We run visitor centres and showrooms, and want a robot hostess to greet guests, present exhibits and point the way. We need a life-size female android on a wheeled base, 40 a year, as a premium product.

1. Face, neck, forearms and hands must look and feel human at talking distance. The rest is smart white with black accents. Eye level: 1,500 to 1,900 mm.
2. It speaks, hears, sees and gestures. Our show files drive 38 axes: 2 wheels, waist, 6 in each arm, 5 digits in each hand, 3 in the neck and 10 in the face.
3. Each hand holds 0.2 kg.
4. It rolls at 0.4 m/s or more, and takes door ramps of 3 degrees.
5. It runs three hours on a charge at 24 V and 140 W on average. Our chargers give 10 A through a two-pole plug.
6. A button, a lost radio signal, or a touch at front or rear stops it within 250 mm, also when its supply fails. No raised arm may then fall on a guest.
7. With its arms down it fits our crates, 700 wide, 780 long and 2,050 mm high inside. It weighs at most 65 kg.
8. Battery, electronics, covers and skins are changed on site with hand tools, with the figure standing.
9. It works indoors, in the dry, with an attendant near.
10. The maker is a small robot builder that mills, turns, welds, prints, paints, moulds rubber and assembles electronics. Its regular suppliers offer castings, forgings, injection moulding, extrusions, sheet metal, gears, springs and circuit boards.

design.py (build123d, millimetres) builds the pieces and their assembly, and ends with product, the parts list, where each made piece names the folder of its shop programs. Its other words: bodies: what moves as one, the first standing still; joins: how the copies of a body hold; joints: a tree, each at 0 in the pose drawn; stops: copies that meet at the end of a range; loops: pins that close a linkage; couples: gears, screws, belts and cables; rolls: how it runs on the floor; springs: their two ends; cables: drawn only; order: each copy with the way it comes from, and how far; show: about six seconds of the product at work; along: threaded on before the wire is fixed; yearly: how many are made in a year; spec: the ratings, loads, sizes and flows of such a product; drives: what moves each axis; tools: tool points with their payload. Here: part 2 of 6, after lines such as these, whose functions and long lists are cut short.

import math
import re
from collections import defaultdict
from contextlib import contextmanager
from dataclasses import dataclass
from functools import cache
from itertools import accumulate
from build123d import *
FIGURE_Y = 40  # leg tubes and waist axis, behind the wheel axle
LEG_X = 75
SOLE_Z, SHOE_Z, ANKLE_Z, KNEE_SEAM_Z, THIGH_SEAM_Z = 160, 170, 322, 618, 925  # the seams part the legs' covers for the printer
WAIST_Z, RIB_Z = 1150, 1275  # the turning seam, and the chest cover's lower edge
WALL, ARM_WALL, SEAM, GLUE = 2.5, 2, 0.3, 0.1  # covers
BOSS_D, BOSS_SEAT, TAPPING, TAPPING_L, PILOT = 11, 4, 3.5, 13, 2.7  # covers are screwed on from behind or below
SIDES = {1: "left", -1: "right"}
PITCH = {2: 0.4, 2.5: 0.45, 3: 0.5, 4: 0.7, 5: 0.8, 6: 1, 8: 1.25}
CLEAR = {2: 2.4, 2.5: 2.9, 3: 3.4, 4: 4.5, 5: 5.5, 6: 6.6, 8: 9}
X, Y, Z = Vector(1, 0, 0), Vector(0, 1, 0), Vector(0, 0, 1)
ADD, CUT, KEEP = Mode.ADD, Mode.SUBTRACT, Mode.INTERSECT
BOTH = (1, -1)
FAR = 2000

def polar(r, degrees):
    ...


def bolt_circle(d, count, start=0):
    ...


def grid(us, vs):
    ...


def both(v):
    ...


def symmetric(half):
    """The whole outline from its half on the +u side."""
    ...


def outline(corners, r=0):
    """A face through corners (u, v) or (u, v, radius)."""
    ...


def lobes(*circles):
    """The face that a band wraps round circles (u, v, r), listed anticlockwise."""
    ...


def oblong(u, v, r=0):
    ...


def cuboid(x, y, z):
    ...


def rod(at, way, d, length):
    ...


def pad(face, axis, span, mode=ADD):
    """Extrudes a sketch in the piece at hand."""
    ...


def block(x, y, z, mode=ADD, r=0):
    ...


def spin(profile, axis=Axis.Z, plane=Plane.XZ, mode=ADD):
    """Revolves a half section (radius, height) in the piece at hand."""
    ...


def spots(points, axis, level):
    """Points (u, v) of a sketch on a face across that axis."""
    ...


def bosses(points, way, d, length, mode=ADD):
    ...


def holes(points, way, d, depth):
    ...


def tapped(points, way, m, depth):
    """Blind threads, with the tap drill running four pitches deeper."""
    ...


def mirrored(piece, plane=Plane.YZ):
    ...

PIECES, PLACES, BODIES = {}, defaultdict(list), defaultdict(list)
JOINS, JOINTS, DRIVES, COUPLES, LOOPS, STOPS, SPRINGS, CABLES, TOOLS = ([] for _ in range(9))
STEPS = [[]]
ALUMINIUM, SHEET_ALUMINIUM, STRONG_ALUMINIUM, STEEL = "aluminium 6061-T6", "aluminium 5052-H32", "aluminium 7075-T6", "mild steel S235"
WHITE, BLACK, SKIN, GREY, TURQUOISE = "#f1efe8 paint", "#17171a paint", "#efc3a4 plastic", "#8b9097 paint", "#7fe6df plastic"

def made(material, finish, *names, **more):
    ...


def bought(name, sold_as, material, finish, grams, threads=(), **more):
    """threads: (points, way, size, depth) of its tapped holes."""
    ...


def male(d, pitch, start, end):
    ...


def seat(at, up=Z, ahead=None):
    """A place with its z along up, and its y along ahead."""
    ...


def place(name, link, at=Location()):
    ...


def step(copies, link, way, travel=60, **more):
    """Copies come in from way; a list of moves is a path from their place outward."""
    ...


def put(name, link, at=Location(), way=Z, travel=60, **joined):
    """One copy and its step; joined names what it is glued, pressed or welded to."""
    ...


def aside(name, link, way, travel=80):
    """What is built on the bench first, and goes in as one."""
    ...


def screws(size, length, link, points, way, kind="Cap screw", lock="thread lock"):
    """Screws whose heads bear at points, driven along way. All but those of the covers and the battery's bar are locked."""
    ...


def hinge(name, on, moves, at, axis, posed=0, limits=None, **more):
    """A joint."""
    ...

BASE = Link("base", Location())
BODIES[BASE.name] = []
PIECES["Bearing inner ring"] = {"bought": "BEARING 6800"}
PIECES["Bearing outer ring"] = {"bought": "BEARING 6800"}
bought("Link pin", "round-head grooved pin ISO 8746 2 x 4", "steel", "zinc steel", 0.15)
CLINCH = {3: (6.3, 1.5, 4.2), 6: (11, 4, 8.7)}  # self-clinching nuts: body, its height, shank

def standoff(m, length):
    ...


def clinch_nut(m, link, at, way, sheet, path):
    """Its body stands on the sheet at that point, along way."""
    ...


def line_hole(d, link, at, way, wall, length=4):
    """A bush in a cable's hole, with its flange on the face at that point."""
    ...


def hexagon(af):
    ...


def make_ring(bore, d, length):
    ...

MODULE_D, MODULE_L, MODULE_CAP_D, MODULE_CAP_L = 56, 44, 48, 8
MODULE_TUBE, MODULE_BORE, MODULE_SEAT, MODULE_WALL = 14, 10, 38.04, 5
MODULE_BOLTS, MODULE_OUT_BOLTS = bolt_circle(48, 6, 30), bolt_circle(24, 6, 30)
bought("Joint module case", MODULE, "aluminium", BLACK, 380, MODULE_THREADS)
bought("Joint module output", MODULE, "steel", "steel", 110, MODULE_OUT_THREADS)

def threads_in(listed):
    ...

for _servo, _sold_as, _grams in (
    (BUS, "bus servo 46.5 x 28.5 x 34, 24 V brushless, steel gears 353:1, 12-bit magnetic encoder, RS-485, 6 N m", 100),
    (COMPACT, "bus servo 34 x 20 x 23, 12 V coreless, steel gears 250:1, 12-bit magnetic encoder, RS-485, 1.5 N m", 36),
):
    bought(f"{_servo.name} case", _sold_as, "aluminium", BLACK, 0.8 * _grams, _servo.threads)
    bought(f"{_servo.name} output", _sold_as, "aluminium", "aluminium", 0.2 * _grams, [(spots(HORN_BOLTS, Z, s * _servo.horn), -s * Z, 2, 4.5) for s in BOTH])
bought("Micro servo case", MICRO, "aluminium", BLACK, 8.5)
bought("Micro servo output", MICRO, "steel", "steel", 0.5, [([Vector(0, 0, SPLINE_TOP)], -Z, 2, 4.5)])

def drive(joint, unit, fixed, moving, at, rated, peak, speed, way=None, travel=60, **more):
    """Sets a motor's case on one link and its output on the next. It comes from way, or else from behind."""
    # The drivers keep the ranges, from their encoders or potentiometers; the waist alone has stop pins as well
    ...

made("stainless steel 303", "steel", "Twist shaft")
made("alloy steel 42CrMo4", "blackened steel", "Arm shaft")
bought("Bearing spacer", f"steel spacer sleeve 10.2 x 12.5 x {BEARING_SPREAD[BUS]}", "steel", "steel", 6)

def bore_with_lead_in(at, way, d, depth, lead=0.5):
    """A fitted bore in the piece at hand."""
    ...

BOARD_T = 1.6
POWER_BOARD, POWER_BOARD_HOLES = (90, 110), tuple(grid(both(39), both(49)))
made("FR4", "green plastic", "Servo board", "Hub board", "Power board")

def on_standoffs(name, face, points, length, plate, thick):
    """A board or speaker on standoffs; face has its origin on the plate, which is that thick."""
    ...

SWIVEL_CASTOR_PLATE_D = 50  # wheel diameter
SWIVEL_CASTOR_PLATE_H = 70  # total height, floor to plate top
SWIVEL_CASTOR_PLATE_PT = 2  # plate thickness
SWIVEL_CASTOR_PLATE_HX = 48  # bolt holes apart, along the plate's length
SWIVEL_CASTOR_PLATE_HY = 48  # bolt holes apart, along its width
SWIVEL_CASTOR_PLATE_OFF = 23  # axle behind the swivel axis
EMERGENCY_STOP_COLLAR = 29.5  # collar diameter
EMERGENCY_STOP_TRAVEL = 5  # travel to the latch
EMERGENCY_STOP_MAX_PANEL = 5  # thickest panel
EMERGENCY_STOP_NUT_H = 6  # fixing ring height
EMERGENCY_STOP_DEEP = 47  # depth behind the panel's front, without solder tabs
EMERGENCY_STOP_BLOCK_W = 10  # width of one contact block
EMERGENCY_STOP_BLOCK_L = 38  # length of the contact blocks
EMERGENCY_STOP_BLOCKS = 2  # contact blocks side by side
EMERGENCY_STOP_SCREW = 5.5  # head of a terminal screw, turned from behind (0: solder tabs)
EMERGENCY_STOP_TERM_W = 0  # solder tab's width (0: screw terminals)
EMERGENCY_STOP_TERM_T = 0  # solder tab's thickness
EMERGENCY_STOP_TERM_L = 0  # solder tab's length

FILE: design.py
def make_emergency_stop_contacts():
    top = -EMERGENCY_STOP_MAX_PANEL - EMERGENCY_STOP_NUT_H - 2
    with BuildPart() as contacts:
        with Locations((0, 0, top - 3)):
            Box(EMERGENCY_STOP_COLLAR, EMERGENCY_STOP_COLLAR, 6)  # coupling on the body's end
        fillet(contacts.edges().filter_by(Axis.Z), 2)
        with Locations((0, 0, (top - 6 - EMERGENCY_STOP_DEEP) / 2)):
            with GridLocations(EMERGENCY_STOP_BLOCK_W, 0, EMERGENCY_STOP_BLOCKS, 1):
                Box(EMERGENCY_STOP_BLOCK_W - 0.3, EMERGENCY_STOP_BLOCK_L, EMERGENCY_STOP_DEEP + top - 6)
        if EMERGENCY_STOP_SCREW:
            with GridLocations(EMERGENCY_STOP_BLOCK_W, EMERGENCY_STOP_BLOCK_L, EMERGENCY_STOP_BLOCKS, 2):
                with Locations((0, 0, 8 - EMERGENCY_STOP_DEEP)):
                    Box(4.5, 12, 4.5, mode=Mode.SUBTRACT)  # the wire goes in at the block's end
            with GridLocations(EMERGENCY_STOP_BLOCK_W, EMERGENCY_STOP_BLOCK_L - 10, EMERGENCY_STOP_BLOCKS, 2):
                with Locations((0, 0, -EMERGENCY_STOP_DEEP)):
                    Cylinder(EMERGENCY_STOP_SCREW / 2 + 0.5, 6, mode=Mode.SUBTRACT)
                with Locations((0, 0, 2.2 - EMERGENCY_STOP_DEEP)):
                    Cylinder(EMERGENCY_STOP_SCREW / 2, 2.4)  # terminal screw, sunk
                with Locations((0, 0, 1 - EMERGENCY_STOP_DEEP)):
                    Box(EMERGENCY_STOP_SCREW, 1, 1.6, mode=Mode.SUBTRACT)
        else:
            with Locations((0, 0, -EMERGENCY_STOP_DEEP - EMERGENCY_STOP_TERM_L / 2)):
                with GridLocations(EMERGENCY_STOP_BLOCK_W, EMERGENCY_STOP_BLOCK_L - 1.6 * EMERGENCY_STOP_TERM_W, EMERGENCY_STOP_BLOCKS, 2):
                    Box(EMERGENCY_STOP_TERM_W, EMERGENCY_STOP_TERM_T, EMERGENCY_STOP_TERM_L)
    return contacts.part


SHOULDER_SCREW_D = 10  # shoulder diameter, h8
SHOULDER_SCREW_L = 40  # shoulder length, +0.25 / 0
SHOULDER_SCREW_M = 8  # thread, major diameter
SHOULDER_SCREW_PITCH = 1.25  # thread pitch
SHOULDER_SCREW_B = 13  # thread length below the shoulder, neck included
SHOULDER_SCREW_NECK = 6.25  # neck diameter between thread and shoulder
SHOULDER_SCREW_NECKW = 2.8  # neck length, without thread
SHOULDER_SCREW_RELIEF = 2  # grinding relief under the head, where the shoulder doesn't guide
SHOULDER_SCREW_HEAD = 16  # head diameter
SHOULDER_SCREW_K = 7  # head height
SHOULDER_SCREW_HEX = 5  # hexagon socket, across flats
SHOULDER_SCREW_SOCKET = 4.2  # socket depth


def make_shoulder_screw_screw():
    down = (Align.CENTER, Align.CENTER, Align.MAX)
    with BuildPart() as screw:
        with Locations((0, 0, SHOULDER_SCREW_L + SHOULDER_SCREW_K)):
            Cylinder(SHOULDER_SCREW_HEAD / 2, SHOULDER_SCREW_K, align=down)
        chamfer(screw.edges().group_by(Axis.Z)[-1], 0.04 * SHOULDER_SCREW_HEAD)
        with BuildSketch(Plane.XY.offset(SHOULDER_SCREW_L + SHOULDER_SCREW_K)):
            RegularPolygon(SHOULDER_SCREW_HEX / 2, 6, major_radius=False)
        extrude(amount=-SHOULDER_SCREW_SOCKET, mode=Mode.SUBTRACT)
        with Locations((0, 0, SHOULDER_SCREW_L)):
            Cylinder(0.47 * SHOULDER_SCREW_D, SHOULDER_SCREW_RELIEF, align=down)
        with Locations((0, 0, SHOULDER_SCREW_L - SHOULDER_SCREW_RELIEF)):
            Cylinder(SHOULDER_SCREW_D / 2, SHOULDER_SCREW_L - SHOULDER_SCREW_RELIEF, align=down)  # the ground shoulder
        chamfer(screw.edges().group_by(Axis.Z)[0], 0.03 * SHOULDER_SCREW_D)
        Cylinder(SHOULDER_SCREW_NECK / 2, SHOULDER_SCREW_NECKW, align=down)
        with Locations((0, 0, -SHOULDER_SCREW_NECKW)):
            Cylinder(SHOULDER_SCREW_M / 2, SHOULDER_SCREW_B - SHOULDER_SCREW_NECKW, align=down)  # the thread, at its major diameter
        chamfer(screw.edges().group_by(Axis.Z)[0], 0.6 * SHOULDER_SCREW_PITCH)
    return screw.part


# ---------------------------------------------------------------- Base
BASE_X, BASE_FRONT, BASE_REAR, NOSE_X, CORNER_Y = 270, -305, 300, 148, -225
SKIRT_Z, SKIRT_T, SKIRT_FLANGE, FLANGE_T, FOOT_H, WHEEL_BAY = 54, 3, 26, 4.5, 11, 128
DECK_Z, DECK_T, NOSE_Y, NOSE_ANGLE, BEND_R = 140, 3, -168, 7, 3
PLATE_Z, PLATE_T = 70, 6  # thick enough for the castors' M6 threads
PLATE_TOP, DECK_UNDER = PLATE_Z + PLATE_T, DECK_Z - DECK_T
WHEEL_X, WHEEL_D, WHEEL_W, TYRE_T = 226, 125, 46, 10
MOTOR_FLANGE, MOTOR_BOLTS, MOTOR_AXLE = 44, bolt_circle(32, 4, 45), 16
ARM_X, ARM_PIVOT, ARM_TAIL, ARM_END, ARM_PIVOT_D = (171.2, 195.8), (-85, 48), (-115, 67.5), (80, 58), SHOULDER_SCREW_D
ARM_BUSH_D, ARM_BUSH_L, PIVOT_BLOCK_X, PIVOT_BLOCK_SCREWS = 14, 20, (142, 170), grid((156,), (-99, -71))
PIVOT_PILOT_L = 14  # the ISO 7379 screw's shoulder sits H7/h8 in the block, whose bore takes the wheel's moment
THRUST_WASHER_D, THRUST_WASHER_T = 24, 1  # AS 1024, greased, between arm and block
SPRING_Y, SPRING_Z, SPRING_D, SPRING_WIRE, SPRING_COILS, SPRING_FREE = 64, 34, 19, 2, 8, 57
CASTORS = grid(both(185), (-195, 228))
CASTOR_BOLTS = grid(both(SWIVEL_CASTOR_PLATE_HX / 2), both(SWIVEL_CASTOR_PLATE_HY / 2))
MEMBER_X, MEMBER_W, MEMBER_T, MEMBER_Y, MEMBER_SCREWS, MEMBER_WINDOWS = 100, 36, 3, (-160, 250), (-140, -30, 120, 230), (-110, 200)
MEMBER_WINDOW_D, DECK_POST_L, DECK_POSTS = 34, 60, grid(both(236), (-124, 262))  # the posts catch the deck's corners after 1 mm
RAIL_X, RAIL_W, RAIL_T, RAIL_Y, RAIL_SCREWS = 122, 40, 12, (-140, 190), (-125, 175)
RAIL_CAP_L, DECK_SCREW_Y = 22, 232
FOOT_PLATE_X, FOOT_PLATE_Y, FOOT_PLATE_SCREWS = 122, (-112, 150), grid(both(111), (-85, 25, 130))
FOOT_PLATE_TOE, CABLE_HOLE = (98, -152), 22
SOLE_SCREWS = grid(both(16), (-42, 32))  # about the leg tube
BATTERY, BATTERY_Y = (120, 400, 58), 18
BATTERY_GUIDE, BATTERY_GUIDE_X, BATTERY_BAR_T = (12, 10), 66.5, 3  # width and height; the bar clamps the battery against the guides' toes
BATTERY_GUIDE_SCREWS = grid(both(BATTERY_GUIDE_X), (-130, 165))
BOXES = {  # size, place and tapped holes of the bought electronics, which are screwed on from below
    "Computer": ((90, 110, 44), (188, 143), grid(both(30), both(35))),
    "Wheel driver": ((72, 50, 30), (190, -140), grid(both(18), (0,))),
    "Brake relay": ((52, 30, 26), (116, -238), grid(both(18), (0,))),
    "Computer converter": ((72, 50, 26), (-190, -140), grid(both(18), (0,))),
    "Radio stop receiver": ((88, 30, 22), (-185, 230), grid(both(38), (0,))),
}
BOX_THREAD, POWER_BOARD_AT = 7, (-189, 140)
BUMPER_D, BUMPER_WALL, BUMPER_Z, BUMPER_OUT, BUMPER_R, BUMPER_END = 25, 1.5, 46, 18, 50, 135
BUFFER_X, BUMPER_STOP_X, SIDE_BUFFER = 124, 70, 17  # the last: from the tube's end
BUFFER_D, BUFFER_L, BUFFER_THREAD, BUMPER_STOP_L = 15, 15, 4, 10  # 130 N/mm in all, and a stop after 5 mm
BRACKET_X, BRACKET_T, BRACKET_DEEP, BRACKET_LOW, SIDE_BRACKET_X = 135, 3, 42, 36, 12
BUMPER_FRAMES = {"Front bumper": Pos(0, BASE_FRONT - BUMPER_OUT), "Rear bumper": Pos(0, BASE_REAR + BUMPER_OUT) * Rot(0, 0, 180)}
SLEEVE_D, SLEEVE_WALL, SLEEVE_Y = 8, 1.5, (-13, 13.5)
BRACKET_FACE, BUMPER_LEADS, BUMPER_LEAD_D = SLEEVE_Y[1] + BUFFER_L, grid((76,), (-238, 233)), 14
BRACKET_SCREWS, SIDE_BRACKET_SCREWS = grid(both(97), (BRACKET_FACE + 30,)), grid((0,), (BRACKET_FACE + 16, BRACKET_FACE + 33))
SWITCH_Y, SWITCH_L, SWITCH_THREAD, SWITCH_GAP = BRACKET_FACE + 9, 16, 15, 0.3  # two nuts set the gap; it trips at about 100 N
SONAR_D, SONAR_FACE, SONAR_L, SONAR_Z, SONAR_X, SIDE_SONAR = 18, 22, 16, 90, (116, 205), (-188, 114)
REAR_SONAR = grid((112, 236), (108,))  # x and z, in the left rear skirt
BEZEL, BEZEL_T, LAMP_Z, LAMP_D, CAMERA_D, CAMERA_BODY = [(28, SKIRT_Z), (57, 118), (36, 128)], 7, 94, (55, 63), 52, 30
WINDOW_X, WINDOW_Y = 55, (-240, -192)
PANEL_X, PANEL_Y, PANEL_T, PANEL_FOOT, PANEL_Z, PANEL_HOLE, PANEL_PITCH = 90, 278, 2, 22, 108, 22.3, 52  # set back, so that the bumper guards the button; the battery slides out here
FRONT_SKIRT_SCREWS, REAR_SKIRT_SCREWS = ((146, -288), (228, -234), (254, -186)), ((146, 284), (240, 284), (254, 212))
COVER_SCREWS, BEZEL_SCREWS, PANEL_SCREWS = ((254, -100), (254, 100)), grid(both(25), (-272,)), grid(both(78), (290,))
PANEL_THREAD = 22

made(STEEL, BLACK, "Base plate", "Deck member", "Bumper bracket", "Side bracket", "Rear panel", "Front bumper", "Rear bumper", "Bumper sleeve", "Foot plate", "Battery bar")
made(SHEET_ALUMINIUM, "#242628 paint", "Deck")
made(ALUMINIUM, "aluminium", "Wheel arm", "Pivot block", "Deck rail", "Battery guide")
made("spring steel", "phosphated steel", "Wheel spring")
made("resin", WHITE, "Front skirt left", "Front skirt right", "Rear skirt left", "Rear skirt right")
made("resin", BLACK, "Wheel cover")
made("ABS", BLACK, "Sensor bezel")  # the camera warms it past what resin bears
made("resin", GREY, "Rail cap")
made("acrylic", "#33363a plastic", "Deck window")
HUB_MOTOR = "hub motor wheel 125 x 46, 24 V 100 W brushless, 5 N m, sealed bearings, 4096-step encoder, polyurethane tread"
MOTOR_THREADS = [(spots(MOTOR_BOLTS, Z, 0), Z, 5, 9)]
bought("Hub motor case", HUB_MOTOR, "steel", "steel", 1000, MOTOR_THREADS)
bought("Hub motor output", HUB_MOTOR, "aluminium", "aluminium", 750)
bought("Hub motor tyre", HUB_MOTOR, "polyurethane", "black rubber", 190)
CASTOR = "swivel castor, top plate 60 x 60, 50 x 20 rubber, 40 kg"
bought("Castor plate", CASTOR, "zinc steel", "zinc steel", 86)
bought("Castor fork", CASTOR, "zinc steel", "zinc steel", 93)
bought("Castor wheel", CASTOR, "rubber", "grey", 33)
bought("Arm bush", "sintered bronze bush 10 x 14 x 20", "sintered bronze", "bronze", 10)
PIVOT_SCREW = "Pivot screw, thread lock"
bought(PIVOT_SCREW, "shoulder screw 10 x 40, M8, ISO 7379, 12.9", "alloy steel 12.9", "blackened steel", 38.9)
PIECES[PIVOT_SCREW]["threads"] = male(SHOULDER_SCREW_M, SHOULDER_SCREW_PITCH, -SHOULDER_SCREW_NECKW, -SHOULDER_SCREW_B)
bought("Thrust washer", "hardened thrust washer AS 1024, 10 x 24 x 1", "hardened steel", "steel", 3)
BUFFER_THREADS = [([Vector()], Z, 4, BUFFER_THREAD), ([Vector(0, 0, BUFFER_L)], -Z, 4, BUFFER_THREAD)]
bought("Rubber buffer", "rubber buffer mount 15 x 15 M4, two tapped holes", "steel and rubber", "black rubber", 7, BUFFER_THREADS)
bought("Bumper switch", "plunger switch M8, 1 NC, 24 V 1 A, 0.5 to switch and 5.5 overtravel", "brass", "chrome", 9)
PIECES["Bumper switch"]["threads"] = male(8, PITCH[8], 0, SWITCH_THREAD)


def base_threads(points, m=4):
    return [(spots(points, Z, 0), Z, m, BOX_THREAD)]


bought("Battery", "LiFePO4 battery pack 24 V 20 Ah with management board and thermistor", "cells in steel case", "blue paint", 5200)
for _name, _sold_as, _material, _finish, _grams in (
    ("Computer", "fanless computer 12 V 25 W with radio, CAN and RS-485", "aluminium", "dark grey paint", 650),
    ("Wheel driver", "two-axis hub motor driver 24 V, 2 x 15 A, CAN, with braking input", "aluminium", BLACK, 190),
    ("Brake relay", "dynamic brake relay for two motors, coil 24 V 1 W, 4 NC 8 A, with six resistors 1.5 ohm 5 W", "aluminium", BLACK, 80),
    ("Computer converter", "DC-DC converter 24 V to 12 V 5 A", "aluminium", "aluminium", 170),
    ("Radio stop receiver", "radio stop receiver 24 V with a 2 A relay that opens on stop or loss of signal", "abs", "grey plastic", 45),
):
    bought(_name, _sold_as, _material, _finish, _grams, base_threads(BOXES[_name][2]))
bought("Ultrasonic sensor", "ultrasonic range sensor 22, 12 V, RS-485", "abs", "black plastic", 7)
bought("Ranging camera", "time-of-flight ranging camera 52, 12 V 3 W", "aluminium", "black plastic", 45)
bought("Ring lamp", "LED ring lamp 63, 12 V 1 W", "polycarbonate", "#d9dcdc plastic", 4)
STOP = "emergency stop button 22 mm, 40 mm head, twist release, 2 NC"
for _name, _sold_as, _grams in (("Emergency stop body", STOP, 14), ("Main switch", "latching main switch 22 mm, 24 V 30 A", 30), ("Charge socket", "charge socket 22 mm, 2 pole, 30 V 10 A", 25)):
    bought(_name, _sold_as, "pa6", "black plastic", _grams)
    PIECES[_name]["threads"] = male(PANEL_THREAD, 1.5, -13, -0.5)
bought("Emergency stop head", STOP, "pa6", "red plastic", 14)
bought("Emergency stop contacts", STOP, "pa6", "grey plastic", 28)
for _name, _sold_as, _grams, _span in (("Emergency stop nut", STOP, 4, (-8, -2)), ("Panel nut", "panel nut M22 x 1.5", 2, (0, 5))):
    bought(_name, _sold_as, "pa6", "grey plastic", _grams)
    PIECES[_name]["threads"] = [{**male(PANEL_THREAD, 1.5, *_span)[0], "male": False}]
PIECES["Switch nut"] = {"bought": "ISO4035 M8"}
CORNER_ANGLE = math.degrees(math.atan2(CORNER_Y - BASE_FRONT, BASE_X - NOSE_X))


def base_corners(inset=0):
    """Half of the base's plan, set in by inset."""
    nose, side = (inset * math.tan(math.radians(a / 2)) for a in (CORNER_ANGLE, 90 - CORNER_ANGLE))
    return [(NOSE_X - nose, BASE_FRONT + inset, max(45 - inset, 4)), (BASE_X - inset, CORNER_Y + side, max(26 - inset, 4)), (BASE_X - inset, BASE_REAR - inset, max(22 - inset, 4))]


def base_plan(inset=0):
    return outline(symmetric(base_corners(inset)))


def mirrored_points(points):
    return [(s * u, v) for u, v in points for s in BOTH]


def shifted(points, at):
    return [(u + at[0], v + at[1]) for u, v in points]


def bumper_path(name):
    """Corners of the tube's centre line, from one end of the bar to the other; y runs toward the base."""
    (nose, front, _), (side, corner, _), (_, rear, _) = base_corners(-BUMPER_OUT)
    half = [(nose, 0), (side, corner - front), (side, -BUMPER_END - front)] if name == "Front bumper" else [(side, 0), (side, rear - BUMPER_END)]
    return [Vector(-x, y) for x, y in half[::-1]] + [Vector(p) for p in half]


def bumper_seats(name):
    """Where screws pass through the tube, each with its y toward the base: at the stops, the buffers, and the buffers that carry its ends."""
    tip = bumper_path(name)[-1]
    return [Pos(x, 0) for x in both(BUMPER_STOP_X)], [Pos(x, 0) for x in both(BUFFER_X)], [Pos(s * tip.X, tip.Y - SIDE_BUFFER) * Rot(0, 0, 90 * s) for s in BOTH]


def bracket_screws(name):
    brackets = [(Location(), BRACKET_SCREWS), *((at, SIDE_BRACKET_SCREWS) for at in bumper_seats(name)[2])]
    return [tuple((BUMPER_FRAMES[name] * at * Pos(*p)).position)[:2] for at, points in brackets for p in points]


def make_base_plate():
    taps = {
        4: PANEL_SCREWS,
        5: [p for name in BUMPER_FRAMES for p in bracket_screws(name)],
        6: [p for at in CASTORS for p in shifted(CASTOR_BOLTS, at)],
        8: mirrored_points([(sum(ARM_X) / 2, SPRING_Y)]),
    }
    clear = {
        3: shifted(POWER_BOARD_HOLES, POWER_BOARD_AT),
        4: [*mirrored_points(FRONT_SKIRT_SCREWS + REAR_SKIRT_SCREWS + COVER_SCREWS), *BEZEL_SCREWS, *DECK_POSTS, *(p for _, at, points in BOXES.values() for p in shifted(points, at))],
        5: BATTERY_GUIDE_SCREWS,
        6: mirrored_points(PIVOT_BLOCK_SCREWS) + grid(both(RAIL_X), MEMBER_SCREWS),
    }
    inner, outer = WHEEL_X - WHEEL_W / 2 - 4, WHEEL_X + WHEEL_W / 2 + 5
    with BuildPart() as plate:
        pad(base_plan(SKIRT_T + 1), Z, (0, PLATE_T))
        for s in BOTH:
            well = [(outer, -70), (outer, 70), (inner, 70), (inner, 34), (ARM_X[0] - 18, 34), (ARM_X[0] - 18, -34), (inner, -34), (inner, -70)]
            pad(outline([(s * x, y) for x, y in well], 5), Z, (0, PLATE_T), CUT)
        for y in (-95, 105):  # air for the battery
            block(both(42), (y - 75, y + 75), (0, PLATE_T), CUT, r=20)
        for m, points in taps.items():
            holes(spots(points, Z, 0), Z, m, PLATE_T)
        for m, points in clear.items():
            holes(spots(points, Z, 0), Z, CLEAR[m], PLATE_T)
        holes(spots(BUMPER_LEADS, Z, 0), Z, BUMPER_LEAD_D, PLATE_T)  # leads of the bumper switches
    return plate.part


def folded(path, t, r):
    """The section of a bent sheet: path is the outside of its bends, which all turn left."""
    at = [Vector(p) for p in path]
    normals = [Z.cross((b - a).normalized()) for a, b in zip(at, at[1:])]
    inside = [p + (a + b) * (t / (1 + a.dot(b))) for p, a, b in zip(at, normals[:1] + normals, normals + normals[-1:])]
    bent = lambda points, radius: [(p.X, p.Y, radius if 0 < k < len(points) - 1 else 0) for k, p in enumerate(points)]
    return outline(bent(at, r + t) + bent(inside, r)[::-1])


MEMBER_MID = sum(MEMBER_Y) / 2
MEMBER_SECTION = [(MEMBER_W, DECK_UNDER - PLATE_TOP), (0, DECK_UNDER - PLATE_TOP), (0, 0), (MEMBER_W, 0)]


def make_deck_member():
    """A channel under each rail. Its holes repeat end for end, so that it serves on both sides."""
    half, high, x = (MEMBER_Y[1] - MEMBER_Y[0]) / 2, DECK_UNDER - PLATE_TOP, RAIL_X - MEMBER_X
    ends = lambda ys: sorted({s * (y - MEMBER_MID) for y in ys for s in BOTH})
    with BuildPart() as member:
        pad(folded(MEMBER_SECTION, MEMBER_T, BEND_R), Y, both(half))
        holes(spots(grid((x,), ends(MEMBER_SCREWS)), Z, 0), Z, CLINCH[6][2], MEMBER_T)
        holes(spots(grid((x,), ends((*RAIL_SCREWS, DECK_SCREW_Y))), Z, high), -Z, CLINCH[6][2], MEMBER_T)
        holes(spots(grid(ends((*MEMBER_WINDOWS, MEMBER_MID)), (high / 2,)), X, 0), X, MEMBER_WINDOW_D, MEMBER_T)
    return member.part


def nose_plane():
    """The top of the deck's sloping front."""
    return Plane((0, NOSE_Y, DECK_Z), x_dir=X, z_dir=Z.rotate(Axis.X, NOSE_ANGLE))


def deck_section():
    tip = nose_plane().from_local_coords((0, BASE_FRONT - NOSE_Y - 20, 0))
    return [(BASE_REAR, DECK_Z), (NOSE_Y, DECK_Z), (tip.Y, tip.Z)]


def make_deck():
    nose = nose_plane()
    stretch = lambda y: (y - NOSE_Y) / math.cos(math.radians(NOSE_ANGLE))
    corners = base_corners(SKIRT_T + 0.7)
    with BuildPart() as deck:
        pad(folded(deck_section(), DECK_T, BEND_R), X, both(corners[1][0]))
        edge = outline([(-FAR, -FAR), (FAR, -FAR), (FAR, FAR), (-FAR, FAR)]) - outline(symmetric([*((x, stretch(y), r) for x, y, r in corners[:2]), (corners[1][0], FAR)]))
        extrude(nose.offset(1) * (edge & oblong(both(FAR), (-FAR, -5))), amount=DECK_T + 2, dir=-nose.z_dir, mode=CUT)
        pad(oblong(both(FAR), (0, FAR)) - base_plan(SKIRT_T + 0.7), Z, (0, DECK_Z), CUT)
        extrude(nose.offset(1) * oblong(both(WINDOW_X), [stretch(y) for y in WINDOW_Y], 6), amount=DECK_T + 2, dir=-nose.z_dir, mode=CUT)
        block(both(PANEL_X + SKIRT_T + 1), (PANEL_Y - PANEL_T - 0.7, FAR), (0, DECK_Z), CUT, r=1)  # the rear panel's bay
        holes(spots(grid(both(RAIL_X), (*RAIL_SCREWS, DECK_SCREW_Y)), Z, DECK_Z), -Z, CLEAR[6], DECK_T)
        holes(spots(grid(both(LEG_X), (FIGURE_Y,)), Z, DECK_Z), -Z, CABLE_HOLE, DECK_T)
    return deck.part


def make_deck_window():
    with BuildPart() as window:
        block(both(WINDOW_X + 8), both((WINDOW_Y[1] - WINDOW_Y[0]) / 2 + 8), (0, 2), r=8)
    return window.part


def sonar_seats():
    """On the left half: two at the front, one at the side."""
    slant = Vector(polar(1, CORNER_ANGLE - 90))
    return [
        seat((SONAR_X[0], BASE_FRONT, SONAR_Z), -Y),
        seat((SONAR_X[1], BASE_FRONT + (SONAR_X[1] - NOSE_X) * math.tan(math.radians(CORNER_ANGLE)), SONAR_Z), slant),
        seat((BASE_X, *SIDE_SONAR), X),
    ]


def feet(points):
    """Bosses on the base plate, in the piece at hand: the screws come from below, so that it comes off with the deck in place."""
    bosses(spots(points, Z, PLATE_TOP), Z, BOSS_D, FOOT_H)
    holes(spots(points, Z, PLATE_TOP), Z, PILOT, FOOT_H)


def skirt_wall(screw_points):
    """The wall all round with its inner flange, in the piece at hand."""
    pad(base_plan() - base_plan(SKIRT_T), Z, (SKIRT_Z, DECK_Z))
    pad(base_plan(1) - base_plan(SKIRT_FLANGE), Z, (PLATE_TOP, PLATE_TOP + FLANGE_T))
    feet(screw_points)


def make_front_skirt_left():
    with BuildPart() as skirt:
        skirt_wall(FRONT_SKIRT_SCREWS)
        block((0, FAR), (-FAR, -WHEEL_BAY - SEAM), (0, DECK_Z), KEEP)
        split(bisect_by=nose_plane(), keep=Keep.BOTTOM)
        pad(outline([(-1, SKIRT_Z), *((x + SEAM, z) for x, z in BEZEL[:2]), (BEZEL[1][0] + SEAM, DECK_Z), (-1, DECK_Z)]), Y, (-FAR, 0), CUT)
        for at in sonar_seats():
            holes([at.position], -Plane(at).z_dir, SONAR_D + 2 * GLUE, SKIRT_T + 1)
    return skirt.part


def make_front_skirt_right():
    return mirrored(make_front_skirt_left())


def make_rear_skirt_left():
    with BuildPart() as skirt:
        skirt_wall(REAR_SKIRT_SCREWS)
        block((PANEL_X + SEAM, FAR), (WHEEL_BAY + SEAM, FAR), (0, DECK_Z), KEEP)
        block((PANEL_X + SEAM, PANEL_X + SEAM + SKIRT_T), (PANEL_Y - PANEL_T, BASE_REAR), (PLATE_TOP, DECK_Z))  # wall of the panel's bay
        for z in range(92, 128, 10):  # vents
            pad(oblong((130, 218), (z, z + 4), 1.9), Y, (BASE_REAR - SKIRT_T - 1, FAR), CUT)
        holes(spots(REAR_SONAR, Y, BASE_REAR), -Y, SONAR_D + 2 * GLUE, SKIRT_T + 1)
    return skirt.part


def make_rear_skirt_right():
    return mirrored(make_rear_skirt_left())


def make_wheel_cover():
    inner = BASE_X - SKIRT_T
    with BuildPart() as cover:
        pad(outline(symmetric([(WHEEL_BAY - 35, 32, 12), (WHEEL_BAY, SKIRT_Z + 6, 8), (WHEEL_BAY, DECK_Z)])), X, (inner, BASE_X))
        pad(outline([(BASE_X, -WHEEL_BAY), (BASE_X + 14, 28 - WHEEL_BAY, 12), (BASE_X + 14, WHEEL_BAY - 28, 12), (BASE_X, WHEEL_BAY)]), Z, (DECK_Z - 10, DECK_Z - 1))  # its lip
        for x, y in COVER_SCREWS:
            block((x - 10, inner), (y - 16, y + 16), (PLATE_TOP, PLATE_TOP + FLANGE_T))
        feet(COVER_SCREWS)
    return cover.part


def make_sensor_bezel():
    back = BASE_FRONT + SKIRT_T
    face, at = back - BEZEL_T, Vector(0, back - BEZEL_T, LAMP_Z)
    with BuildPart() as bezel:
        pad(outline(symmetric(BEZEL), 2), Y, (face, back))
        for x, y in BEZEL_SCREWS:
            block((x - BOSS_D / 2, x + BOSS_D / 2), (back, y + BOSS_D / 2), (PLATE_TOP, PLATE_TOP + FOOT_H))
        holes(spots(BEZEL_SCREWS, Z, PLATE_TOP), Z, PILOT, FOOT_H)
        holes([at], Y, LAMP_D[1] + 2 * GLUE, 3)
        holes([at], Y, CAMERA_BODY + 2 * GLUE, BEZEL_T)
        holes([at + X * (sum(LAMP_D) / 4)], Y, 4, BEZEL_T)  # the lamp's lead
    return bezel.part


def make_ring_lamp():
    return make_ring(*LAMP_D, 3.5)


def make_ranging_camera():
    with BuildPart() as camera:
        spin([(0, -26), (CAMERA_BODY / 2, -26), (CAMERA_BODY / 2, 0), (CAMERA_D / 2, 0), (CAMERA_D / 2, 2), (CAMERA_D / 2 - 8, 4), (0, 4)])
    return camera.part


def make_ultrasonic_sensor():
    with BuildPart() as sensor:
        spin([(0, -SONAR_L), (SONAR_D / 2, -SONAR_L), (SONAR_D / 2, 0), (SONAR_FACE / 2, 0), (SONAR_FACE / 2 - 1, 1.5), (7.5, 1.5), (7.5, 1), (0, 1)])
    return sensor.part


PANEL_SECTION = [(PANEL_Y - PANEL_T, DECK_Z), (PANEL_Y - PANEL_T, PLATE_TOP), (PANEL_Y - PANEL_T + PANEL_FOOT, PLATE_TOP)]


def make_rear_panel():
    with BuildPart() as panel:
        pad(folded(PANEL_SECTION, PANEL_T, PANEL_T), X, both(PANEL_X))
        holes(spots(PANEL_SCREWS, Z, PLATE_TOP), Z, CLEAR[4], PANEL_T)
        holes(spots(grid((-PANEL_PITCH, 0, PANEL_PITCH), (PANEL_Z,)), Y, PANEL_Y), -Y, PANEL_HOLE, PANEL_T)
    return panel.part


def panel_fitting(deep, collar, high, well, well_deep):
    r = PANEL_THREAD / 2
    with BuildPart() as fitting:
        spin([(0, -deep), (r - 2, -deep), (r - 2, -13), (r, -13), (r, 0), (collar / 2, 0), (collar / 2, high - 1), (collar / 2 - 1, high), (well / 2, high), (well / 2, high - well_deep), (0, high - well_deep)])
    return fitting.part


def make_main_switch():
    return panel_fitting(38, 26, 3, 17, 1)


def make_charge_socket():
    return panel_fitting(26, 27, 4, 15, 10)


def make_panel_nut():
    with BuildPart() as nut:
        pad(hexagon(27), Z, (0, 5))
        holes([Vector()], Z, PANEL_THREAD, 5)
    return nut.part


def bumper(name):
    path = bumper_path(name)
    with BuildPart() as bar:
        with BuildLine() as line:
            FilletPolyline(path, radius=BUMPER_R)
        with BuildSketch(Plane(path[0], z_dir=path[1] - path[0])):
            Circle(BUMPER_D / 2)
            Circle(BUMPER_D / 2 - BUMPER_WALL, mode=CUT)
        sweep(path=line.line)
        add([at * rod(Y * -BUMPER_D, Y, SLEEVE_D + 0.1, 2 * BUMPER_D) for seats in bumper_seats(name) for at in seats], mode=CUT)
    return bar.part


def make_front_bumper():
    return bumper("Front bumper")


def make_rear_bumper():
    return bumper("Rear bumper")


def make_bumper_sleeve():
    """Welded through the tube, so that a screw clamps solid steel."""
    return make_ring(SLEEVE_D - 2 * SLEEVE_WALL, SLEEVE_D, SLEEVE_Y[1] - SLEEVE_Y[0])


bought("Tube plug", "ribbed tube plug 25 x 1.5", "tpe", "black plastic", 4)


def make_tube_plug():
    r, bore = BUMPER_D / 2, BUMPER_D / 2 - BUMPER_WALL
    ribs = [point for z in (-10, -7, -4) for point in ((bore - 1, z), (bore + 0.25, z + 1.5), (bore + 0.25, z + 2.2), (bore - 1, z + 2.2))]
    with BuildPart() as plug:
        spin([(0, -10), *ribs, (bore - 1, 0), (r, 0), (r, 4, 3), (0, 4)])
    return plug.part


BRACKET_SECTION = [(BRACKET_FACE + BRACKET_DEEP, PLATE_Z), (BRACKET_FACE, PLATE_Z), (BRACKET_FACE, BRACKET_LOW)]


def buffer_bracket(half, buffers, feet_screws):
    """In the piece at hand."""
    pad(folded(BRACKET_SECTION, BRACKET_T, BEND_R), X, both(half))
    holes(spots(grid(buffers, (BUMPER_Z,)), Y, BRACKET_FACE), Y, CLEAR[4], BRACKET_T)
    holes(spots(feet_screws, Z, PLATE_Z), -Z, CLEAR[5], BRACKET_T)


def make_bumper_bracket():
    with BuildPart() as bracket:
        buffer_bracket(BRACKET_X, both(BUFFER_X), BRACKET_SCREWS)
        holes([Vector(0, BRACKET_FACE, BUMPER_Z)], Y, 8.4, BRACKET_T)
        holes(spots(shifted(BEZEL_SCREWS, (0, BUMPER_OUT - BASE_FRONT)), Z, PLATE_Z), -Z, 9, BRACKET_T)  # for the bezel's screws
    return bracket.part


def make_side_bracket():
    with BuildPart() as bracket:
        buffer_bracket(SIDE_BRACKET_X, (0,), SIDE_BRACKET_SCREWS)
    return bracket.part


def make_rubber_buffer():
    with BuildPart() as buffer:
        Cylinder(BUFFER_D / 2, BUFFER_L, align=(Align.CENTER, Align.CENTER, Align.MIN))
        threads_in(BUFFER_THREADS)
    return buffer.part


def make_switch_nut():
    with BuildPart() as nut:
        pad(hexagon(13), Z, (0, 4))
        spin([(4, 0), (6.5, 0), (7.6, 0.8), (7.6, 3.2), (6.5, 4), (4, 4)], mode=KEEP)
    return nut.part


def make_bumper_switch():
    tip = SWITCH_Y - BUMPER_D / 2 - SWITCH_GAP
    with BuildPart() as switch:
        spin([(0, -SWITCH_L), (6, -SWITCH_L), (6, 0), (4, 0), (4, SWITCH_THREAD), (2, SWITCH_THREAD), (2, tip), (0, tip)])
    return switch.part


def rail_threads():
    """They stand on both edges, so that a rail serves on both sides."""
    return [(math.copysign(RAIL_X, x) - x, y) for x, y in FOOT_PLATE_SCREWS]


def make_deck_rail():
    with BuildPart() as rail:
        block(both(RAIL_W / 2), RAIL_Y, (0, RAIL_T))
        holes(spots(grid((0,), RAIL_SCREWS), Z, 0), Z, CLEAR[6], RAIL_T)
        holes(spots(rail_threads(), Z, 0), Z, 8, RAIL_T)
    return rail.part


def make_rail_cap():
    half, top = RAIL_W / 2 + 2, RAIL_T + 5
    with BuildPart() as cap:
        pad(outline([(-RAIL_CAP_L, 0), (4, 0), (4, top, 1), (-9, top, 5), (-RAIL_CAP_L, 6, 4)]), X, both(half))
        block(both(RAIL_W / 2 + GLUE), (0, 4), (0, RAIL_T + GLUE), CUT)
    return cap.part


def make_foot_plate():
    t = SOLE_Z - DECK_Z - RAIL_T
    with BuildPart() as plate:
        pad(outline(symmetric([FOOT_PLATE_TOE, (FOOT_PLATE_TOE[0], FOOT_PLATE_Y[0]), (FOOT_PLATE_X, FOOT_PLATE_Y[0]), (FOOT_PLATE_X, FOOT_PLATE_Y[1])]), 6), Z, (0, t))
        holes(spots(FOOT_PLATE_SCREWS, Z, 0), Z, CLEAR[8], t)
        for x in both(LEG_X):
            holes(spots(shifted(SOLE_SCREWS, (x, FIGURE_Y)), Z, 0), Z, 8, t)
            holes([Vector(x, FIGURE_Y)], Z, CABLE_HOLE, t)
    return plate.part


def cased(size, threads, fins=False):
    with BuildPart() as box:
        block(both(size[0] / 2), both(size[1] / 2), (0, size[2]), r=4)
        threads_in(threads)
        for x in range(8 - size[0] // 2, size[0] // 2 - 8, 8) if fins else ():
            block((x, x + 4), both(size[1]), (size[2] - 5, size[2]), CUT)
    return box.part


def electronics(name, fins=False):
    size, _, points = BOXES[name]
    return cased(size, base_threads(points), fins)


def make_battery():
    return cased(BATTERY, [])


def make_battery_guide():
    """The left one; turned over, it is the right one. Its toe stops the battery at the front."""
    (wide, high), front, end = BATTERY_GUIDE, BATTERY_Y - BATTERY[1] / 2, BATTERY_Y + BATTERY[1] / 2 - 1
    near, far = BATTERY_GUIDE_X - wide / 2, BATTERY_GUIDE_X + wide / 2
    with BuildPart() as guide:
        pad(outline([(near, end), (near, front, 3), (near - 12, front), (near - 12, front - 12), (far, front - 12), (far, end)]), Z, (0, high))
        holes(spots([p for p in BATTERY_GUIDE_SCREWS if p[0] > 0], Z, 0), Z, 5, high)
        tapped([Vector(BATTERY_GUIDE_X, end, high / 2)], -Y, 4, 8)
    return guide.part


def make_battery_bar():
    wide, high = BATTERY_GUIDE
    with BuildPart() as bar:
        block(both(BATTERY_GUIDE_X + wide / 2), (0, BATTERY_BAR_T), (0.5, high))
        holes(spots(grid(both(BATTERY_GUIDE_X), (high / 2,)), Y, 0), Y, CLEAR[4], BATTERY_BAR_T)
    return bar.part


def make_computer():
    return electronics("Computer", True)


def make_wheel_driver():
    return electronics("Wheel driver")


def make_brake_relay():
    return electronics("Brake relay")


def make_computer_converter():
    return electronics("Computer converter", True)

def make_radio_stop_receiver():
    return electronics("Radio stop receiver")


WHEEL_Z, ARM_W, WHEEL_OUT = WHEEL_D / 2, ARM_X[1] - ARM_X[0], WHEEL_X - ARM_X[1]


def make_hub_motor_case():
    """Flange, axle and stator; z = 0 is the flange's face."""
    with BuildPart() as case:
        spin([(4, -6), (MOTOR_AXLE / 2, -6), (MOTOR_AXLE / 2, 0), (MOTOR_FLANGE / 2, 0), (MOTOR_FLANGE / 2, WHEEL_OUT - 16), (44, WHEEL_OUT - 16), (44, WHEEL_OUT + 16), (0, WHEEL_OUT + 16), (0, 10), (4, 10)])
        threads_in(MOTOR_THREADS)
    return case.part


def make_hub_motor_output():
    rim, near, far, bore = WHEEL_D / 2 - TYRE_T, WHEEL_OUT - WHEEL_W / 2, WHEEL_OUT + WHEEL_W / 2, MOTOR_FLANGE / 2 + 0.1
    with BuildPart() as rotor:
        spin([(bore, near), (rim, near), (rim, far), (0, far), (0, WHEEL_OUT + 16.1), (44.3, WHEEL_OUT + 16.1), (44.3, WHEEL_OUT - 16.1), (bore, WHEEL_OUT - 16.1)])
    return rotor.part


def make_hub_motor_tyre():
    rim, near, far = WHEEL_D / 2 - TYRE_T, WHEEL_OUT - WHEEL_W / 2, WHEEL_OUT + WHEEL_W / 2
    with BuildPart() as tyre:
        spin([(rim, near), (WHEEL_D / 2, near, 6), (WHEEL_D / 2, far, 6), (rim, far)])
    return tyre.part


def make_wheel_arm():
    (tail_y, tail_z), (end_y, end_z), low = ARM_TAIL, ARM_END, SPRING_Z - 4
    with BuildPart() as arm:
        pad(outline([(tail_y, tail_z), (tail_y, 52, 6), (-96, low + 3, 12), (end_y, low, 5), (end_y, end_z), (32, end_z, 8), (24, WHEEL_Z + 22, 14), (-22, WHEEL_Z + 22, 14), (-30, 62, 8), (-100, 62, 8), (tail_y + 6, tail_z)]), X, both(ARM_W / 2))
        holes([Vector(-ARM_W / 2, *ARM_PIVOT)], X, ARM_BUSH_D - 0.03, ARM_W)
        holes([Vector(-ARM_W / 2, 0, WHEEL_Z)], X, MOTOR_AXLE + 0.1, ARM_W)
        holes(spots(shifted(MOTOR_BOLTS, (0, WHEEL_Z)), X, -ARM_W / 2), X, CLEAR[5], ARM_W)
        holes([Vector(0, SPRING_Y, SPRING_Z)], Z, SPRING_D + 2, end_z)
    return arm.part


def make_pivot_block():
    """Its +x face looks at the wheel arm."""
    wide = PIVOT_BLOCK_X[1] - PIVOT_BLOCK_X[0]
    with BuildPart() as support:
        pad(outline(symmetric([(12, ARM_PIVOT[1] - 13, 6), (22, PLATE_Z - 18, 6), (22, PLATE_Z)])), X, both(wide / 2))
        holes([Vector(-wide / 2, 0, ARM_PIVOT[1])], X, SHOULDER_SCREW_M, wide)
        bore_with_lead_in((wide / 2, 0, ARM_PIVOT[1]), -X, ARM_PIVOT_D, PIVOT_PILOT_L)
        tapped([Vector(0, y - ARM_PIVOT[0], PLATE_Z) for _, y in PIVOT_BLOCK_SCREWS], -Z, 6, 14)
    return support.part


def make_arm_bush():
    return make_ring(ARM_PIVOT_D + 0.05, ARM_BUSH_D, ARM_BUSH_L)


def make_thrust_washer():
    return make_ring(ARM_PIVOT_D + 0.1, THRUST_WASHER_D, THRUST_WASHER_T)


def make_wheel_spring():
    return make_ring(SPRING_D - 2 * SPRING_WIRE, SPRING_D, PLATE_Z - SPRING_Z)


def swing_to_plate(corner):
    """How far the wheel arm turns until that corner meets the base plate."""
    dy, dz = corner[0] - ARM_PIVOT[0], corner[1] - ARM_PIVOT[1]
    r = math.hypot(dy, dz)
    return round(math.copysign(math.degrees(math.asin((PLATE_Z - ARM_PIVOT[1]) / r) - math.asin(dz / r)), dy), 2)


WHEELS, WHEEL_ARMS = [], {}


def fit_running_gear():
    plate = put("Base plate", BASE, Pos(0, 0, PLATE_Z))
    for at in spots(BUMPER_LEADS, Z, PLATE_TOP):
        line_hole(BUMPER_LEAD_D, BASE, at, Z, plate, PLATE_T + 2)
    on_standoffs("Power board", BASE.moved(Pos(*POWER_BOARD_AT, PLATE_TOP)), POWER_BOARD_HOLES, 8, PLATE_T, BOARD_T)
    for k, at in enumerate(CASTORS, 1):
        mount, axle = BASE.moved(Pos(*at, PLATE_Z) * Rot(0, 0, -90)), Vector(-SWIVEL_CASTOR_PLATE_OFF, 0, SWIVEL_CASTOR_PLATE_D / 2 - SWIVEL_CASTOR_PLATE_H)
        fork = hinge(f"castor {k} swivel", mount, f"castor {k} fork", Vector(), Z)
        wheel = hinge(f"castor {k}", fork, f"castor {k} wheel", axle, Y)
        parts = [place("Castor plate", mount), place("Castor fork", fork), place("Castor wheel", wheel)]
        step(parts, BASE, -Z, 30)
        screws(6, 8, mount, spots(CASTOR_BOLTS, Z, -SWIVEL_CASTOR_PLATE_PT), Z, "Button screw")
        WHEELS.append([f"castor {k}", parts[2]])
    for s, side in SIDES.items():
        x, limits = s * sum(ARM_X) / 2, [swing_to_plate(ARM_TAIL), swing_to_plate(ARM_END)]  # the wheel follows the floor down at a ramp's foot, and up at its crest
        screws(8, 8, BASE, [Vector(x, SPRING_Y, PLATE_Z)], Z)  # its head centres the spring
        spring = put("Wheel spring", BASE, Pos(x, SPRING_Y, SPRING_Z), -Z, 30)
        arm = WHEEL_ARMS[s] = hinge(f"{side} suspension", BASE, f"{side} wheel arm", (x, *ARM_PIVOT), X, 0, limits)
        wheel = hinge(f"{side} wheel", arm, f"{side} wheel", (s * WHEEL_X, 0, WHEEL_Z), X)
        with aside(f"{side} drive wheel", BASE, -Z, 90):
            lever, at = put("Wheel arm", arm, Pos(x, 0)), seat((s * ARM_X[1], 0, WHEEL_Z), s * X, Z)
            put("Arm bush", arm, seat((x - ARM_BUSH_L / 2, *ARM_PIVOT), X), X, 30, press=lever)
            drive(f"{side} wheel", "Hub motor", arm, wheel, at, 5, 12, 460, s * X, 20)
            STEPS[-1][-1]["put"].append(place("Hub motor tyre", wheel, at))
            WHEELS.append([f"{side} wheel", BODIES[wheel.name][-1]])
            screws(5, 30, arm, spots(shifted(MOTOR_BOLTS, (0, WHEEL_Z)), X, s * ARM_X[0]), s * X)
            line_hole(MOTOR_AXLE, arm, (s * ARM_X[0], 0, WHEEL_Z), -s * X, lever)
            put(PIVOT_SCREW, BASE, seat((s * (PIVOT_BLOCK_X[1] - PIVOT_PILOT_L), *ARM_PIVOT), s * X), s * X)  # tightened to 5 N m in the block, as it seats on aluminium
            put("Thrust washer", BASE, seat((s * PIVOT_BLOCK_X[1], *ARM_PIVOT), s * X), -s * X, 35)
            put("Pivot block", BASE, Pos(s * sum(PIVOT_BLOCK_X) / 2, ARM_PIVOT[0]) * Rot(0, 0, 90 - 90 * s), -s * X, 35)
        screws(6, 16, BASE, [Vector(s * u, v, PLATE_TOP) for u, v in PIVOT_BLOCK_SCREWS], -Z)
        SPRINGS.append({"copy": spring, "from": [BASE.name, [x, SPRING_Y, PLATE_Z]], "to": [arm.name, [x, SPRING_Y, SPRING_Z]]})
        STOPS.extend({"joint": f"{side} suspension", "at": limit, "between": [lever, plate]} for limit in limits)


def fit_bumper(name):
    end, (stops, buffers, sides), path = BASE.moved(BUMPER_FRAMES[name]), bumper_seats(name), bumper_path(name)
    on_axis = lambda y, way=Y: seat((0, y, BUMPER_Z), way)
    with aside(name.lower(), end, -Z, 50):
        bar = put(name, end, Pos(0, 0, BUMPER_Z))
        for at in stops + buffers + sides:
            put("Bumper sleeve", end.moved(at), on_axis(SLEEVE_Y[0]), -Y, 30, weld=bar)
        for at in stops + buffers + sides:
            put(standoff(4, BUMPER_STOP_L) if at in stops else "Rubber buffer", end.moved(at), on_axis(SLEEVE_Y[1]), Y, 20)
            screws(4, 35 if at in stops else 30, end.moved(at), [Vector(0, SLEEVE_Y[0], BUMPER_Z)], Y, "Button screw")
        for tip in (path[0], path[-1]):
            put("Tube plug", end, seat(tip + Z * BUMPER_Z, Y), Y, 20, press=bar)
        with aside(f"{name.lower()} bracket", end, Y, 30):
            put("Bumper switch", end, on_axis(SWITCH_Y, -Y))
            put("Switch nut", end, on_axis(BRACKET_FACE + BRACKET_T), -Y, 25)
            put("Bumper bracket", end, way=-Y, travel=65)
            put("Switch nut", end, on_axis(BRACKET_FACE, -Y), -Y, 20)
        for at in sides:
            put("Side bracket", end.moved(at), way=Y, travel=20)
        for at in buffers + sides:
            screws(4, 6, end.moved(at), [Vector(0, BRACKET_FACE + BRACKET_T, BUMPER_Z)], -Y)
    screws(5, 8, BASE, spots(bracket_screws(name), Z, PLATE_Z - BRACKET_T), Z)


def fit_deck():
    for s in BOTH:
        put("Battery guide", BASE, Pos(0, 0, PLATE_TOP + (BATTERY_GUIDE[1] if s < 0 else 0)) * Rot(0, 90 - 90 * s, 0))
    screws(5, 12, BASE, spots(BATTERY_GUIDE_SCREWS, Z, PLATE_Z), Z)
    for s in BOTH:
        with aside(f"{SIDES[s]} deck member", BASE, Z, 80):
            member, out = put("Deck member", BASE, Pos(s * MEMBER_X, MEMBER_MID, PLATE_TOP) * Rot(0, 0, 90 - 90 * s)), X * (25 * s)
            for ys, z, way in ((MEMBER_SCREWS, PLATE_TOP + MEMBER_T, Z), ((*RAIL_SCREWS, DECK_SCREW_Y), DECK_UNDER - MEMBER_T, -Z)):
                for y in ys:
                    clinch_nut(6, BASE, (s * RAIL_X, y, z), way, member, [way * 3, out])
            for y in (MEMBER_MID, MEMBER_WINDOWS[1]):
                line_hole(MEMBER_WINDOW_D, BASE, (s * MEMBER_X, y, (PLATE_TOP + DECK_UNDER) / 2), -s * X, member)
        screws(6, 12, BASE, spots(grid((s * RAIL_X,), MEMBER_SCREWS), Z, PLATE_Z), Z)
    step([place(standoff(4, DECK_POST_L), BASE, Pos(*at, PLATE_TOP)) for at in DECK_POSTS], BASE, Z)
    screws(4, 12, BASE, spots(DECK_POSTS, Z, PLATE_Z), Z)
    with aside("deck", BASE, Z, 40):
        deck, nose = put("Deck", BASE), BASE.moved(nose_plane().location)
        put("Deck window", nose, Pos(0, sum(WINDOW_Y) / 2 - NOSE_Y, -DECK_T - 2), -Z, 20, glue=deck)
    screws(6, 10, BASE, spots(grid(both(RAIL_X), (DECK_SCREW_Y,)), Z, DECK_Z), -Z, "Button screw")
    for x in both(RAIL_X):
        rail = put("Deck rail", BASE, Pos(x, 0, DECK_Z))
        screws(6, 25, BASE, spots(grid((x,), RAIL_SCREWS), Z, DECK_Z + RAIL_T), -Z, "Button screw")
        for y, turn in zip(RAIL_Y, (0, 180)):
            put("Rail cap", BASE, Pos(x, y, DECK_Z) * Rot(0, 0, turn), travel=25, glue=rail)
    stand = put("Foot plate", BASE, Pos(0, 0, DECK_Z + RAIL_T))
    for x in both(LEG_X):
        line_hole(CABLE_HOLE, BASE, (x, FIGURE_Y, SOLE_Z), Z, stand, 24)
    screws(8, 18, BASE, spots(FOOT_PLATE_SCREWS, Z, SOLE_Z), -Z)


def fit_electrics():
    """All of it slides in under the deck. The battery comes out with the figure standing, but the other boxes' screws still need the base on blocks."""
    rear = BATTERY_Y + BATTERY[1] / 2
    battery = put("Battery", BASE, Pos(0, BATTERY_Y, PLATE_TOP), Y, 520)
    put("Battery bar", BASE, Pos(0, rear, PLATE_TOP), Y, 90, clamp=battery)
    screws(4, 10, BASE, spots(grid(both(BATTERY_GUIDE_X), (PLATE_TOP + BATTERY_GUIDE[1] / 2,)), Y, rear + BATTERY_BAR_T), -Y, lock=None)
    for name, (_, (x, y), points) in BOXES.items():
        put(name, BASE, Pos(x, y, PLATE_TOP), [Z, X * math.copysign(140, x) if y > 0 else -Y * 200])
        screws(4, 12, BASE, spots(shifted(points, (x, y)), Z, PLATE_Z), Z, lock="nylon patch")  # liquid thread lock would crack a plastic case
    with aside("rear panel", BASE, Y, 90):
        put("Rear panel", BASE)
        at = seat((0, PANEL_Y, PANEL_Z), Y, Z)
        button = [place("Emergency stop body", BASE, at), place("Emergency stop head", BASE.named("stop button"), at)]
        step(button, BASE, Y)
        put("Emergency stop nut", BASE, at, -Y, 20)
        put("Emergency stop contacts", BASE, at, -Y, 20)
        for x, name in ((-PANEL_PITCH, "Main switch"), (PANEL_PITCH, "Charge socket")):
            put(name, BASE, seat((x, PANEL_Y, PANEL_Z), Y), Y)
            put("Panel nut", BASE, seat((x, PANEL_Y - PANEL_T, PANEL_Z), -Y), -Y, 50)
    screws(4, 8, BASE, spots(PANEL_SCREWS, Z, PLATE_TOP + PANEL_T), -Z, lock=None)
    JOINTS.append({"name": "emergency stop", "type": "slide", "on": BASE.name, "moves": "stop button", "at": [0, PANEL_Y, PANEL_Z], "axis": [0, -1, 0], "range": [0, EMERGENCY_STOP_TRAVEL], "holds_by": button})


def fit_skirts():
    over_bumper = Z * (BUMPER_Z + BUMPER_D / 2 - SKIRT_Z + 1)
    from_below = lambda points, s=1: screws(TAPPING, TAPPING_L, BASE, [Vector(s * x, y, PLATE_Z) for x, y in points], Z, "Tapping screw")
    with aside("sensor bezel", BASE, [over_bumper, -Y * 70]):
        bezel, at = put("Sensor bezel", BASE), seat((0, BASE_FRONT + SKIRT_T - BEZEL_T + 3, LAMP_Z), -Y)
        put("Ranging camera", BASE, at, -Y, 40, glue=bezel)
        put("Ring lamp", BASE, at, -Y, 20, glue=bezel)
    from_below(BEZEL_SCREWS)
    for s, side in SIDES.items():
        flip = lambda v: Vector(s * v.X, v.Y, v.Z)
        with aside(f"{side} front skirt", BASE, [flip(X * 4 - Y * 2), over_bumper, flip(X * 70 - Y * 70)]):
            skirt = put(f"Front skirt {side}", BASE)
            for at in sonar_seats():
                put("Ultrasonic sensor", BASE, seat(flip(at.position), flip(Plane(at).z_dir)), flip(Plane(at).z_dir), 25, glue=skirt)
        from_below(FRONT_SKIRT_SCREWS, s)
        with aside(f"{side} rear skirt", BASE, [over_bumper, Y * 190]):
            skirt = put(f"Rear skirt {side}", BASE)
            for x, z in REAR_SONAR:
                put("Ultrasonic sensor", BASE, seat((s * x, BASE_REAR, z), Y), Y, 25, glue=skirt)
        from_below(REAR_SKIRT_SCREWS, s)
        put("Wheel cover", BASE, Rot(0, 0, 90 - 90 * s), s * X, 40)
        from_below(COVER_SCREWS, s)


fit_running_gear()
for _name in BUMPER_FRAMES:
    fit_bumper(_name)
fit_deck()
fit_electrics()
fit_skirts()


# ---------------------------------------------------------------- Legs and pelvis, about the figure's axis
FIGURE = BASE.moved(Pos(0, FIGURE_Y))
TUBE_D, TUBE_WALL, TUBE_Z, TUBE_WINDOW_Z, TUBE_WINDOW = 32, 3, (162, 1128), 1045, 14
TUBE_ROOM, BULKHEAD_T = 32.5, 3
SOLE_OUTLINE = ((0, -132, 28), (0, 24, 28))
COVER_SCREW_Z = {"Shoe": 298, "Shin cover": 596, "Thigh cover": 895}
COVER_BOSS_Z, COVER_BOSS_X = {"Shoe": (228,), "Shin cover": (420, 570), "Thigh cover": (665, 870)}, 22
LEG_SPLIT, SADDLE_X, SADDLE_SEAT = 30, 14, 5  # each cover is a front and a back, and comes off with the figure standing
PELVIS_Z, PELVIS_PLAN = (1108, 1132), [(34, -35), (54, -24), (108, -24), (108, 24), (54, 24), (50, 35)]
CLAMP_SLIT, CLAMP_SCREWS = 6, grid(both(99), (1120,))  # the plate is slit, and pinches both tubes
WAIST_STOPS, STOP_PIN, STOP_PIN_HOLE = grid(both(49), (10,)), 6, 5.98  # the waist hub meets these pins 4 degrees past its range
PELVIS_SPLIT, PELVIS_TOP, PELVIS_OPENING, PELVIS_MOUNTS = 46, WAIST_Z - 2, 152, grid(both(38), (1120,))
PELVIS_BOSSES = grid(both(112), (1085,)) + grid(both(122), (965,))
KNEE_PAD = [(22, 628), (34, 643), (35, 722), (22, 747)]
KNEE_PAD_T, INLAY_DEPTH, INLAY_PROUD = 4.5, 1.3, 0.2
OUTER_CALF_EDGE, INNER_CALF_EDGE, CALF_BACK = [(138, 604), (100, 566), (72, 512), (61, 445), (71, 384), (102, 343), (124, 330)], [(20, 612), (43, 586), (52, 550), (46, 500), (31, 452)], 28
THIGH_LINE = [(170, 1010), (146, 935), (114, 872), (100, 825), (103, 775), (117, 748)]
THIGH_VENTS, THIGH_LAMP, THIGH_LAMP_D = [((40, 846), (56, 827)), ((41, 818), (54, 801))], (71, -64, 787), 14
HIP_VENTS = [(40 + 9 * i + 4 * j, 941 + 7.5 * j + 3 * i) for i in range(3) for j in range(4)]
BELT_LINE, WAIST_TRIM = [(0, 1071), (40, 1071), (66, 1073), (80, 1082), (112, 1066)], [(70, 1143), (104, 1143), (95, 1116), (78, 1116)]
HIP_CAP, HIP_CAP_D = (4, 1044), (38, 64)
SHOE_LINES = [[(-50, 183), (0, 183), (50, 183)], [(-48, 222), (-24, 236), (0, 240), (24, 236), (48, 222)]]
ANKLE_BOLT, ANKLE_BOLT_D = (6, 268), 18

made(STEEL, BLACK, "Leg tube", "Sole flange")
made(ALUMINIUM, "aluminium", "Pelvis plate")
made("resin", WHITE, *(f"{name} {half} {side}" for name in COVER_SCREW_Z for half in ("front", "back") for side in SIDES.values()), "Pelvis cover front", "Pelvis cover back", inside=BLACK)
made("resin", BLACK, *(f"{name} {side}" for name in ("Knee pad", "Outer calf panel", "Inner calf panel", "Hip cap", "Waist trim") for side in SIDES.values()))
bought("Thigh lamp", "LED indicator 14, 12 V 0.2 W", "polycarbonate", TURQUOISE, 1.5)


def make_leg_tube():
    with BuildPart() as tube:
        spin([(TUBE_D / 2 - TUBE_WALL, TUBE_Z[0]), (TUBE_D / 2, TUBE_Z[0]), (TUBE_D / 2, TUBE_Z[1]), (TUBE_D / 2 - TUBE_WALL, TUBE_Z[1])])
        holes([Vector(0, 0, z) for z in COVER_SCREW_Z.values()], Y, 3, TUBE_D)
        holes([Vector(-TUBE_D, 0, TUBE_WINDOW_Z)], X, TUBE_WINDOW, 2 * TUBE_D)
    return tube.part


def make_sole_flange():
    with BuildPart() as flange:
        pad(lobes(*SOLE_OUTLINE), Z, (0, SHOE_Z - SOLE_Z))
        holes([Vector()], Z, TUBE_D + 0.3, SHOE_Z)
        holes(spots(SOLE_SCREWS, Z, 0), Z, CLEAR[8], SHOE_Z)
    return flange.part


def make_pelvis_plate():
    low, top = PELVIS_Z
    with BuildPart() as plate:
        pad(outline(symmetric(PELVIS_PLAN), 6), Z, PELVIS_Z)
        holes([Vector(0, 0, low)], Z, MODULE_D + 2, top - low - MODULE_WALL)
        bore_with_lead_in((0, 0, top - MODULE_WALL), Z, MODULE_SEAT, MODULE_WALL)
        holes(spots(MODULE_BOLTS, Z, top), -Z, CLEAR[3], MODULE_WALL)
        holes(spots(WAIST_STOPS, Z, top), -Z, STOP_PIN_HOLE, top - low)
        for x in both(LEG_X):
            bore_with_lead_in((x, 0, low), Z, TUBE_D + 0.2, TUBE_Z[1] - low)
            holes([Vector(x, 0, low)], Z, TUBE_D - 2 * TUBE_WALL, top - low)
            block((x, 2 * x), both(CLAMP_SLIT / 2), PELVIS_Z, CUT)
        holes(spots(CLAMP_SCREWS, Y, 0), -Y, CLEAR[6], TUBE_D)
        holes(spots(CLAMP_SCREWS, Y, 0), Y, 6, TUBE_D)
        tapped(spots(PELVIS_MOUNTS, Y, PELVIS_PLAN[-1][1]), -Y, 4, 9)
    return plate.part


def joining_bosses(points, split):
    return [rod(p, Y, BOSS_D, 400) for p in spots(points, Y, split - 200)]


def half_of(whole, side, split, points):
    """The front (-1) or back (1) of a cover, with the holes of the screws that join the two."""
    with BuildPart() as half:
        add(whole & cuboid(both(FAR), (split, side * FAR), both(FAR)))
        if side < 0:
            holes(spots(points, Y, split), -Y, PILOT, TAPPING_L)
        else:
            holes(spots(points, Y, split), Y, TAPPING + 0.5, BOSS_SEAT)
            holes(spots(points, Y, split + BOSS_SEAT), Y, BOSS_D - 3, 150)
    return half.part


def leg_bosses(x, name):
    return grid((x - COVER_BOSS_X, x + COVER_BOSS_X), COVER_BOSS_Z[name])
